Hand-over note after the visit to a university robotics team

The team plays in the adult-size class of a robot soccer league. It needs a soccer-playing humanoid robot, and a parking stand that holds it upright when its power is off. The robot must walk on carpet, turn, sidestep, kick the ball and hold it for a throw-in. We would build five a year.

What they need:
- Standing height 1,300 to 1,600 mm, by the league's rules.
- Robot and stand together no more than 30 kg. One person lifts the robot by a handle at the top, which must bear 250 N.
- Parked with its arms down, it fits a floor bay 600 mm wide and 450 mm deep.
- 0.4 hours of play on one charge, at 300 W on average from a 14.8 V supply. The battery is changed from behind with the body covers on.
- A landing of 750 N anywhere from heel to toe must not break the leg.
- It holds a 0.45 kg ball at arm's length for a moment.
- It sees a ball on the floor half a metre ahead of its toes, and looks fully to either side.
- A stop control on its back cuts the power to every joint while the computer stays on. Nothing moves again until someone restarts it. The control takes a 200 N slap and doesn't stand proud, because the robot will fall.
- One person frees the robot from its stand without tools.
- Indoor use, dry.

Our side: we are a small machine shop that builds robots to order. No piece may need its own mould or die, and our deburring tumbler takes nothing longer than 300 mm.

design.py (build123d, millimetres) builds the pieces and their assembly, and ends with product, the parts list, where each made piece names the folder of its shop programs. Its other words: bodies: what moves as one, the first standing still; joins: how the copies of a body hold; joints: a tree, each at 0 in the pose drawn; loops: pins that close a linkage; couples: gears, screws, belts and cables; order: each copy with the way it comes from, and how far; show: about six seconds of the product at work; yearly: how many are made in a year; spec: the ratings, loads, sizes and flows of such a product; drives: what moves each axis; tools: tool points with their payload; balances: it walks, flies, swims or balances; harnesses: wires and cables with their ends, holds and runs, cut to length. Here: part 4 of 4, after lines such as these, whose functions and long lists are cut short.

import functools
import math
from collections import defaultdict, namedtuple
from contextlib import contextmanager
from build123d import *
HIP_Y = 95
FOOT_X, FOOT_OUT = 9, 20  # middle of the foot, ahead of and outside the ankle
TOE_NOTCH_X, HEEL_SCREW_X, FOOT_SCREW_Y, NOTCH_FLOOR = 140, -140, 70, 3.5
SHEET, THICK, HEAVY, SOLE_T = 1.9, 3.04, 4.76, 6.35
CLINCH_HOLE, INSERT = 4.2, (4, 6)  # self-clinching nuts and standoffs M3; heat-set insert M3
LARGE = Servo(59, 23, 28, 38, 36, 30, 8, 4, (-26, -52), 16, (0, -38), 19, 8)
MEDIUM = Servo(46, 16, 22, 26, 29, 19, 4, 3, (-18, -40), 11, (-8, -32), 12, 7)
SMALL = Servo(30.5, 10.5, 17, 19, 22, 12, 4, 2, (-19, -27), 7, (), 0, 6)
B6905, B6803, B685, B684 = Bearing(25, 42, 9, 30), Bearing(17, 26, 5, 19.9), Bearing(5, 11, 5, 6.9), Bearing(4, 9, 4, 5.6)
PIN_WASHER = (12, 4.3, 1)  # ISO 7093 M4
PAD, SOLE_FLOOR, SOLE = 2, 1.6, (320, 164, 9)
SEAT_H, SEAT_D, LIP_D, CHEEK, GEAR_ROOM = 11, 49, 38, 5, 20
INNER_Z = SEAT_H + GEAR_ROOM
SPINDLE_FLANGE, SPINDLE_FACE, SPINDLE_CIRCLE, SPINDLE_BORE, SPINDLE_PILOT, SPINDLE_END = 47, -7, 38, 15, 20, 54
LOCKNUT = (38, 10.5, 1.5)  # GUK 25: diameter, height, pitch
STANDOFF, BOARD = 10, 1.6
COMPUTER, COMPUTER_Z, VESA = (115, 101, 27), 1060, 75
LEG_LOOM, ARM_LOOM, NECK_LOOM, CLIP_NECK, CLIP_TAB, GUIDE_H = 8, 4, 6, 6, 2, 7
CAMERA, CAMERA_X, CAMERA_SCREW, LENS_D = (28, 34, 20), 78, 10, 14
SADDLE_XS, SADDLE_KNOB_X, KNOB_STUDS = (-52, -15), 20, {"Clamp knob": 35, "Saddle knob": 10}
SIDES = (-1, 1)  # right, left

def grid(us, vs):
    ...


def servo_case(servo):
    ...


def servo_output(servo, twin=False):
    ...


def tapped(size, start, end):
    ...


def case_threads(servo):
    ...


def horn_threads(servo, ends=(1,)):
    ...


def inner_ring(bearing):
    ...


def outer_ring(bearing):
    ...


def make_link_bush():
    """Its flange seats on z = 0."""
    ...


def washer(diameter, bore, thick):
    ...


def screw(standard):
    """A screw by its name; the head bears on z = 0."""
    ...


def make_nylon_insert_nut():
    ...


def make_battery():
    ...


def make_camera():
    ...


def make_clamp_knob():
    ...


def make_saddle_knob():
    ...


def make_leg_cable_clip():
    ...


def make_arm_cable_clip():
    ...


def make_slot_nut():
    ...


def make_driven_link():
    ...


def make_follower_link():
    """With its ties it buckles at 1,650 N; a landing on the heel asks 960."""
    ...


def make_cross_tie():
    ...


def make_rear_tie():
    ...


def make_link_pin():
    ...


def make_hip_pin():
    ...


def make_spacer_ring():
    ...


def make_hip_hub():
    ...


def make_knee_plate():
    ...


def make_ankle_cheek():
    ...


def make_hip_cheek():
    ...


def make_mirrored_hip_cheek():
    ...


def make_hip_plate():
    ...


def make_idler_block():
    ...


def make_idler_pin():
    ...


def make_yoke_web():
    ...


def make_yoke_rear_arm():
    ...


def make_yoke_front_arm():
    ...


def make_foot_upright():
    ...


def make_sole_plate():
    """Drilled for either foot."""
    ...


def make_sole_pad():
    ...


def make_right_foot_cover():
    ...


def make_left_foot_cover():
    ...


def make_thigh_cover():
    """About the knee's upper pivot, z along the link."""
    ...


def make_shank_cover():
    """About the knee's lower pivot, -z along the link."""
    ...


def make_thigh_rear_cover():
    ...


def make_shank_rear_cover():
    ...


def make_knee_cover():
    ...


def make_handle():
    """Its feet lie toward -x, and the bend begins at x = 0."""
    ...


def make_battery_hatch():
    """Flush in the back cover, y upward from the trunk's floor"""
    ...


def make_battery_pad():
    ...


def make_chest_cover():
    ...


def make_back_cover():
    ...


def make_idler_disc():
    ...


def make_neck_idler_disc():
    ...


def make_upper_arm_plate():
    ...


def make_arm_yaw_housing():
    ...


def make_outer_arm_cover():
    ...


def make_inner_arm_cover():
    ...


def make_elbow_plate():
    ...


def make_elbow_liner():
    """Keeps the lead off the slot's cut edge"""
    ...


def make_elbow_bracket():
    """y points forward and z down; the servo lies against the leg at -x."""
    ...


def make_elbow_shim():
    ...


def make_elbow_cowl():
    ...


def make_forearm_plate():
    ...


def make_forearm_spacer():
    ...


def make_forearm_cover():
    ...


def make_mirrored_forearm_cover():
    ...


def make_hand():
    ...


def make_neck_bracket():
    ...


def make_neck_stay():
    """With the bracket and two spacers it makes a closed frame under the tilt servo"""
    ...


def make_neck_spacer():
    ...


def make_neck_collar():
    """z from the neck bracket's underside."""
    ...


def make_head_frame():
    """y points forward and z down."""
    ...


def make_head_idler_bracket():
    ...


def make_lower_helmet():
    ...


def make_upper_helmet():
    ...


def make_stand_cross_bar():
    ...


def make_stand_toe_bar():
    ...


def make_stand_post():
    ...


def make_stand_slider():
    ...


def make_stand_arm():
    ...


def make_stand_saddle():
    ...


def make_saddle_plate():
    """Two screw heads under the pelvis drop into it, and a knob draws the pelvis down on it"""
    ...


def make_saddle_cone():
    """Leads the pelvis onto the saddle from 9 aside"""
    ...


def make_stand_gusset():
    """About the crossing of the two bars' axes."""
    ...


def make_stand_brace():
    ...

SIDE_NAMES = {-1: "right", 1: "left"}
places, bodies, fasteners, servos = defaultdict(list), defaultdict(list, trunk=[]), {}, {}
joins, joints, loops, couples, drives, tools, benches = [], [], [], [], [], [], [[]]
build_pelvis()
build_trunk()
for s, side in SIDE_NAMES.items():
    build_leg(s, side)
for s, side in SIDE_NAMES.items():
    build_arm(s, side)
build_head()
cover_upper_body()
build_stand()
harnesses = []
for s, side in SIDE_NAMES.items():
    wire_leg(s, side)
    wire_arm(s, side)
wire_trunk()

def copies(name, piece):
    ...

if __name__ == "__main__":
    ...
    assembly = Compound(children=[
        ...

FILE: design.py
        *copies("Handle", make_handle()),  # Handle
        *copies("Yoke web", make_yoke_web()),  # Yoke web
        *copies("Knee plate", make_knee_plate()),  # Knee plate
        *copies("Large servo case", servo_case(LARGE)),  # Large servo case
        *copies("Large servo output", servo_output(LARGE, twin=True)),  # Large servo output
        *copies("Link pin", make_link_pin()),  # Link pin
        *copies("Spacer ring", make_spacer_ring()),  # Spacer ring
        *copies("Driven link", make_driven_link()),  # Driven link
        *copies("Link bush", make_link_bush()),  # Link bush
        *copies("Pin washer", washer(*PIN_WASHER)),  # Pin washer
        *copies("Follower link", make_follower_link()),  # Follower link
        *copies("Cross tie", make_cross_tie()),  # Cross tie
        *copies("Rear tie", make_rear_tie()),  # Rear tie
        *copies("Ankle cheek", make_ankle_cheek()),  # Ankle cheek
        *copies("Hip pin", make_hip_pin()),  # Hip pin
        *copies("Hip plate", make_hip_plate()),  # Hip plate
        *copies("Mirrored hip cheek", make_mirrored_hip_cheek()),  # Mirrored hip cheek
        *copies("Roll servo case", servo_case(LARGE)),  # Roll servo case
        *copies("Roll servo output", servo_output(LARGE)),  # Roll servo output
        *copies("Leg cable clip", make_leg_cable_clip()),  # Leg cable clip
        *copies("Idler block", make_idler_block()),  # Idler block
        *copies("Idler pin", make_idler_pin()),  # Idler pin
        *copies("Hip cheek", make_hip_cheek()),  # Hip cheek
        *copies("Yoke rear arm", make_yoke_rear_arm()),  # Yoke rear arm
        *copies("Yoke front arm", make_yoke_front_arm()),  # Yoke front arm
        *copies("Hip hub", make_hip_hub()),  # Hip hub
        *copies("Foot upright", make_foot_upright()),  # Foot upright
        *copies("Sole plate", make_sole_plate()),  # Sole plate
        *copies("Right foot cover", make_right_foot_cover()),  # Right foot cover
        *copies("Sole pad", make_sole_pad()),  # Sole pad
        *copies("Knee cover", make_knee_cover()),  # Knee cover
        *copies("Shank rear cover", make_shank_rear_cover()),  # Shank rear cover
        *copies("Shank cover", make_shank_cover()),  # Shank cover
        *copies("Thigh rear cover", make_thigh_rear_cover()),  # Thigh rear cover
        *copies("Thigh cover", make_thigh_cover()),  # Thigh cover
        *copies("Left foot cover", make_left_foot_cover()),  # Left foot cover
        *copies("Arm yaw housing", make_arm_yaw_housing()),  # Arm yaw housing
        *copies("Upper arm plate", make_upper_arm_plate()),  # Upper arm plate
        *copies("Idler disc", make_idler_disc()),  # Idler disc
        *copies("Idler bearing inner ring", inner_ring(B685)),  # Idler bearing inner ring
        *copies("Idler bearing outer ring", outer_ring(B685)),  # Idler bearing outer ring
        *copies("Elbow plate", make_elbow_plate()),  # Elbow plate
        *copies("Elbow liner", make_elbow_liner()),  # Elbow liner
        *copies("Elbow bracket", make_elbow_bracket()),  # Elbow bracket
        *copies("Elbow shim", make_elbow_shim()),  # Elbow shim
        *copies("Elbow cowl", make_elbow_cowl()),  # Elbow cowl
        *copies("Forearm plate", make_forearm_plate()),  # Forearm plate
        *copies("Forearm spacer", make_forearm_spacer()),  # Forearm spacer
        *copies("Hand", make_hand()),  # Hand
        *copies("Forearm cover", make_forearm_cover()),  # Forearm cover
        *copies("Mirrored forearm cover", make_mirrored_forearm_cover()),  # Mirrored forearm cover
        *copies("Inner arm cover", make_inner_arm_cover()),  # Inner arm cover
        *copies("Arm cable clip", make_arm_cable_clip()),  # Arm cable clip
        *copies("Neck bracket", make_neck_bracket()),  # Neck bracket
        *copies("Neck stay", make_neck_stay()),  # Neck stay
        *copies("Neck spacer", make_neck_spacer()),  # Neck spacer
        *copies("Neck collar", make_neck_collar()),  # Neck collar
        *copies("Neck idler disc", make_neck_idler_disc()),  # Neck idler disc
        *copies("Neck idler bearing inner ring", inner_ring(B684)),  # Neck idler bearing inner ring
        *copies("Neck idler bearing outer ring", outer_ring(B684)),  # Neck idler bearing outer ring
        *copies("Head frame", make_head_frame()),  # Head frame
        *copies("Head idler bracket", make_head_idler_bracket()),  # Head idler bracket
        *copies("Camera", make_camera()),  # Camera
        *copies("Outer arm cover", make_outer_arm_cover()),  # Outer arm cover
        *copies("Chest cover", make_chest_cover()),  # Chest cover
        *copies("Back cover", make_back_cover()),  # Back cover
        *copies("Battery", make_battery()),  # Battery
        *copies("Battery hatch", make_battery_hatch()),  # Battery hatch
        *copies("Battery pad", make_battery_pad()),  # Battery pad
        *copies("Lower helmet", make_lower_helmet()),  # Lower helmet
        *copies("Upper helmet", make_upper_helmet()),  # Upper helmet
        *copies("Stand cross bar", make_stand_cross_bar()),  # Stand cross bar
        *copies("Stand toe bar", make_stand_toe_bar()),  # Stand toe bar
        *copies("Stand post", make_stand_post()),  # Stand post
        *copies("Stand gusset", make_stand_gusset()),  # Stand gusset
        *copies("Nylon insert nut", make_nylon_insert_nut()),  # Nylon insert nut
        *copies("Stand brace", make_stand_brace()),  # Stand brace
        *copies("Stand slider", make_stand_slider()),  # Stand slider
        *copies("Slot nut", make_slot_nut()),  # Slot nut
        *copies("Stand arm", make_stand_arm()),  # Stand arm
        *copies("Stand saddle", make_stand_saddle()),  # Stand saddle
        *copies("Saddle plate", make_saddle_plate()),  # Saddle plate
        *copies("Saddle cone", make_saddle_cone()),  # Saddle cone
        *copies("Clamp knob", make_clamp_knob()),  # Clamp knob
        *copies("Saddle knob", make_saddle_knob()),  # Saddle knob
        *copies("Button screw M3x10", screw("ISO7380 M3x10")),  # Button screw M3x10
        *copies("Button screw M3x12", screw("ISO7380 M3x12")),  # Button screw M3x12
        *copies("Button screw M3x14", screw("ISO7380 M3x14")),  # Button screw M3x14
        *copies("Button screw M3x18", screw("ISO7380 M3x18")),  # Button screw M3x18
        *copies("Button screw M3x6", screw("ISO7380 M3x6")),  # Button screw M3x6
        *copies("Button screw M3x8", screw("ISO7380 M3x8")),  # Button screw M3x8
        *copies("Button screw M4x10", screw("ISO7380 M4x10")),  # Button screw M4x10
        *copies("Button screw M4x12", screw("ISO7380 M4x12")),  # Button screw M4x12
        *copies("Button screw M4x14", screw("ISO7380 M4x14")),  # Button screw M4x14
        *copies("Button screw M4x16", screw("ISO7380 M4x16")),  # Button screw M4x16
        *copies("Button screw M4x30", screw("ISO7380 M4x30")),  # Button screw M4x30
        *copies("Button screw M4x8", screw("ISO7380 M4x8")),  # Button screw M4x8
        *copies("Button screw M5x12", screw("ISO7380 M5x12")),  # Button screw M5x12
        *copies("Cap screw M2x25", screw("ISO4762 M2x25")),  # Cap screw M2x25
        *copies("Cap screw M2x6", screw("ISO4762 M2x6")),  # Cap screw M2x6
        *copies("Cap screw M2x8", screw("ISO4762 M2x8")),  # Cap screw M2x8
        *copies("Cap screw M3x14", screw("ISO4762 M3x14")),  # Cap screw M3x14
        *copies("Cap screw M5x16", screw("ISO4762 M5x16")),  # Cap screw M5x16
        *copies("Cap screw M5x65", screw("ISO4762 M5x65")),  # Cap screw M5x65
        *copies("Countersunk screw M5x16", screw("ISO10642 M5x16")),  # Countersunk screw M5x16
        *copies("Stainless screw 2.9x9.5", screw("TAPPING 2.9x9.5")),  # Stainless screw 2.9x9.5
        *copies("Stainless screw M3x8", screw("ISO7380 M3x8")),  # Stainless screw M3x8
        *copies("Stainless screw M4x10", screw("ISO7380 M4x10")),  # Stainless screw M4x10
        *copies("Stainless screw M4x16", screw("ISO7380 M4x16")),  # Stainless screw M4x16
        *copies("Stainless screw M5x25", screw("ISO7380 M5x25")),  # Stainless screw M5x25
        *copies("Stainless screw M5x30", screw("ISO7380 M5x30")),  # Stainless screw M5x30
        *copies("Stainless screw M5x35", screw("ISO7380 M5x35")),  # Stainless screw M5x35
        *copies("Tapping screw 2.9x9.5", screw("TAPPING 2.9x9.5")),  # Tapping screw 2.9x9.5
    ])

BLACK, GREY, BRIGHT, MATT = "black anodised", "grey anodised", "aluminium", "#1c1c1e plastic"
MADE = [
    ("aluminium 7075-T6", BLACK, ["Driven link", "Follower link", "Knee plate", "Ankle cheek", "Hip cheek", "Mirrored hip cheek", "Hip plate", "Idler block", "Yoke web", "Yoke rear arm", "Yoke front arm", "Foot upright", "Sole plate"]),
    ("aluminium 7075-T6", GREY, ["Spindle gear", "Servo gear"]),
    ("aluminium 6061-T6", BLACK, ["Lower pelvis plate", "Upper pelvis plate", "Shoulder gear plate", "Corner post", "Waist spacer", "Arm yaw housing", "Pan housing"]),
    ("aluminium 6061-T6", BRIGHT, ["Cross tie", "Rear tie", "Spacer ring", "Hip hub", "Gear spacer", "Panel spacer", "Forearm spacer", "Neck spacer", "Idler disc", "Neck idler disc", "Yaw hub", "Bearing sleeve"]),
    ("aluminium 6061-T6", GREY, ["Shoulder flange"]),
    ("alloy steel 42CrMo4", "steel", ["Link pin", "Hip pin", "Idler pin", "Spindle"]),
    ("aluminium 5052-H32", BLACK, ["Trunk floor", "Trunk side", "Shoulder deck", "Electronics tray", "Switch panel", "Battery hatch", "Saddle plate", "Upper arm plate", "Elbow bracket", "Elbow shim",
                                   "Forearm plate", "Neck bracket", "Neck stay", "Head frame", "Head idler bracket"]),
    ("structural steel S355", "black paint", ["Handle", "Shoulder bracket"]),
    ("aluminium 5052-H32", BRIGHT, ["Elbow plate", "Stand gusset", "Stand brace"]),
    ("aluminium 6063-T6", BRIGHT, ["Stand cross bar", "Stand toe bar", "Stand post", "Stand arm"]),
    ("aluminium 6063-T6", BLACK, ["Stand slider", "Stand saddle"]),
    ("PA12", MATT, ["Right foot cover", "Left foot cover", "Shank cover", "Shank rear cover", "Knee cover", "Thigh cover", "Thigh rear cover", "Gear shroud", "Pelvis guard", "Chest cover", "Back cover", "Battery cradle", "Shoulder drum", "Elbow liner",
                    "Outer arm cover", "Inner arm cover", "Elbow cowl", "Forearm cover", "Mirrored forearm cover", "Hand", "Neck cable guide", "Neck collar", "Lower helmet", "Upper helmet", "Saddle cone"]),
    ("rubber NR", "black rubber", ["Sole pad"]),
    ("foam", "black rubber", ["Battery pad", "Roof pad"]),
    ("FR4", "green plastic", ["Power board", "Motion board"]),
]
pieces = {name: {"folder": name.lower().replace(" ", "_"), "material": material, "finish": finish} for material, finish, names in MADE for name in names}
pieces["Spindle"]["threads"] = [{"male": True, "d": B6905.bore, "pitch": LOCKNUT[2], "from": [0, 0, INNER_Z + SEAT_H], "to": [0, 0, SPINDLE_END]}]
for name, kind, title, grams, ends in (("Large servo", LARGE, "VS-SV3310 serial servo 16.8 V 32 N m, two horns", (620, 80), SIDES), ("Roll servo", LARGE, "VS-SV3310 serial servo 16.8 V 32 N m, one horn", (620, 60), (1,)),
                                       ("Medium servo", MEDIUM, "VS-SV1150 serial servo 16.8 V 11 N m", (172, 18), (1,)), ("Small servo", SMALL, "VS-SV410 serial servo 16.8 V 4 N m", (56, 6), (1,))):
    pieces[name + " case"] = {"bought": title, "material": "aluminium", "finish": BLACK, "grams": grams[0], "threads": case_threads(kind)}
    pieces[name + " output"] = {"bought": title, "material": "steel", "finish": BRIGHT, "grams": grams[1], "threads": horn_threads(kind, ends)}
for part, grams in (("inner", 14), ("outer", 28)):
    pieces[f"Spindle bearing {part} ring"] = {"bought": "ball bearing 6905ZZ 25 x 42 x 9", "material": "steel", "finish": "steel", "grams": grams}
for name, number in (("Yaw bearing", 6803), ("Idler bearing", 685), ("Neck idler bearing", 684)):
    pieces.update({f"{name} {part} ring": {"bought": f"BEARING {number}"} for part in ("inner", "outer")})
STOP_BUTTON = {"bought": "latching stop switch with 30 mm mushroom for a 16 mm hole, one NC contact 5 A", "material": "pa6", "finish": "grey plastic"}
START_BUTTON = {"bought": "panel push button 12 mm, momentary, flush, 2 A", "material": "stainless steel 304", "finish": "stainless steel"}
pieces.update(fasteners)
pieces.update({
    "Nut M3": {"bought": "ISO4032 M3"},
    "Nylon insert nut": {"bought": "ISO7040 M5"},
    "Clinch nut": {"bought": "CLINCH M3"},
    "Threaded insert": {"bought": f"INSERT M3x{INSERT[1]}"},
    "Standoff": {"bought": f"STANDOFF M3x{STANDOFF}"},
    "Link bush": {"bought": "flanged composite bush 8 x 10 x 5.5, flange 15", "material": "mild steel strip with sintered bronze and PTFE lining", "finish": "tin-plated steel", "grams": 1.9},
    "Pin washer": {"bought": "large or penny washer ISO7093 M4, 12 x 1, zinc steel", "material": "mild steel", "finish": "zinc steel", "grams": 0.77},
    "Dowel": {"bought": "hardened dowel pin 6 m6 x 30, steel, ISO 8734", "material": "hardened steel, 60 HRC", "finish": "ground steel", "grams": 6.6},
    "Shim ring": {"bought": "shim ring 25 x 35 x 0.5, steel, DIN 988", "material": "steel strip, cold rolled", "finish": "steel", "grams": 1.85},
    "Key": {"bought": "feather key 5 x 5 x 12 with round ends", "material": "steel", "finish": "steel", "grams": 2},
    "Locknut": {"bought": "slotted self-locking nut GUK M25x1.5 with nylon ring", "material": "steel", "finish": "steel", "grams": 38,
                "threads": [{"male": False, "d": B6905.bore, "pitch": LOCKNUT[2], "from": [0, 0, 0], "to": [0, 0, LOCKNUT[1]]}]},
    "Slot nut": {"bought": "T-slot nut for 20 x 20 section, M5", "material": "steel", "finish": "zinc steel", "grams": 2, "threads": [tapped(5, (0, 0, 0), (0, 0, -3.2))]},
    "Leg cable clip": {"bought": f"nylon P-clip {LEG_LOOM} mm", "material": "pa6", "finish": "black plastic", "grams": 0.4},
    "Arm cable clip": {"bought": f"nylon P-clip {ARM_LOOM} mm", "material": "pa6", "finish": "black plastic", "grams": 0.3},
    **{name: {"bought": f"star knob 25, M5x{stud} stud, DIN 6336", "material": "pa6", "finish": "black plastic", "grams": 10, "threads": [{**tapped(5, (0, 0, 0), (0, 0, -stud)), "male": True}]}
       for name, stud in KNOB_STUDS.items()},
    "Battery": {"bought": "lithium polymer battery pack 4S2P 14.8 V 10 Ah 25C with protection board, thermistor, pull tab and leads", "material": "plastic", "finish": "blue plastic", "grams": 980},
    "Computer": {"bought": "fanless box computer, Atom 1.6 GHz with wireless LAN, VESA 75, 8 to 15 V 10 W", "material": "aluminium", "finish": "dark grey paint", "grams": 370,
                 "threads": [tapped(4, (x, y, 0), (x, y, 8)) for x, y in grid(*[(-VESA / 2, VESA / 2)] * 2)]},
    "Camera": {"bought": "USB camera 640 x 480 with wide lens and high-flex lead, 5 V 1 W", "material": "plastic", "finish": "black plastic", "grams": 30,
               "threads": [tapped(3, (0, s * CAMERA_SCREW, 0), (0, s * CAMERA_SCREW, 6)) for s in SIDES]},
    "Contactor": {"bought": "DC contactor relay 80 A, coil 12 to 17 V 2 W", "material": "plastic", "finish": "black plastic", "grams": 45},
    "Main switch": {"bought": "SWITCH rocker"},
    "Stop button": {**STOP_BUTTON, "finish": "red plastic", "grams": 11, "threads": [{"male": True, "d": 16, "pitch": 1, "from": [0, 0, -9.5], "to": [0, 0, -0.5]}]},
    "Stop button nut": {**STOP_BUTTON, "grams": 1.5, "threads": [{"male": False, "d": 16, "pitch": 1, "from": [0, 0, -SHEET - 4], "to": [0, 0, -SHEET]}]},
    "Stop button contacts": {**STOP_BUTTON, "grams": 5},
    "Start button": {**START_BUTTON, "grams": 5.8, "threads": [{"male": True, "d": 12, "pitch": 0.75, "from": [0, 0, 0], "to": [0, 0, -12]}]},
    "Start button nut": {**START_BUTTON, "grams": 1.1, "threads": [{"male": False, "d": 12, "pitch": 0.75, "from": [0, 0, -SHEET], "to": [0, 0, -SHEET - 3]}]},
})


def both(**moves):
    return {f"{side} {joint.replace('_', ' ')}": angle for joint, angle in moves.items() for side in SIDE_NAMES.values()}


STANDING = {drive["joint"]: 0 for drive in drives}
POSES = [
    ({"neck pan": 55, "neck tilt": 20}, 0.6),
    ({"neck pan": -45, "neck tilt": 35, **both(shoulder_roll=15, elbow=25), "right thigh": 24, "right shank": -24}, 0.7),
    ({"neck pan": -10, "neck tilt": 45, **both(shoulder_roll=30, elbow=50), "right shoulder pitch": 35, "left shoulder pitch": -30, "right thigh": 10, "right shank": -52,
      "right hip roll": 8, "right ankle roll": -8, "right hip yaw": -12}, 0.9),
    ({"neck tilt": 25, **both(shoulder_roll=35, elbow=40), "right shoulder pitch": -40, "left shoulder pitch": 45, "right thigh": 38, "right shank": 25, "right hip pitch": 15,
      "right hip roll": 5, "right ankle roll": -5}, 0.7),
    ({"neck tilt": 15, **both(shoulder_roll=10, elbow=30), "right thigh": 25, "right shank": -25}, 0.6),
    ({"neck tilt": 40, **both(thigh=16, shank=-16, shoulder_pitch=45, elbow=45, arm_yaw=-35)}, 0.9),
    ({"neck tilt": -8, **both(shoulder_pitch=165, elbow=85, arm_yaw=-25)}, 1.0),
    (both(shoulder_pitch=100, elbow=10), 0.5),
    ({}, 0.8),
]

product = {
    "name": "Adult-size soccer humanoid robot on its parking stand",
    "yearly": 5,
    "pieces": pieces,
    "bodies": dict(bodies),
    "joins": joins,
    "joints": joints,
    "loops": loops,
    "couples": couples,
    "drives": drives,
    "tools": tools,
    "balances": True,
    "harnesses": harnesses,
    "order": benches[0],
    "show": [{"move": {**STANDING, **pose}, "seconds": seconds} for pose, seconds in POSES],
    "spec": {"grams": 26000, "volts": 14.8, "watts": 300, "run_hours": 0.4,
             "loads": [{"on": "Handle-1", "newtons": 250, "way": [0, 0, 1]},
                       *({"on": "Sole plate-1", "newtons": 750, "way": [0, 0, 1], "at": [x, -HIP_Y, PAD]} for x in (FOOT_X + HEEL_SCREW_X, 0, FOOT_X + TOE_NOTCH_X))]},  # landings on heel, sole and toe
}
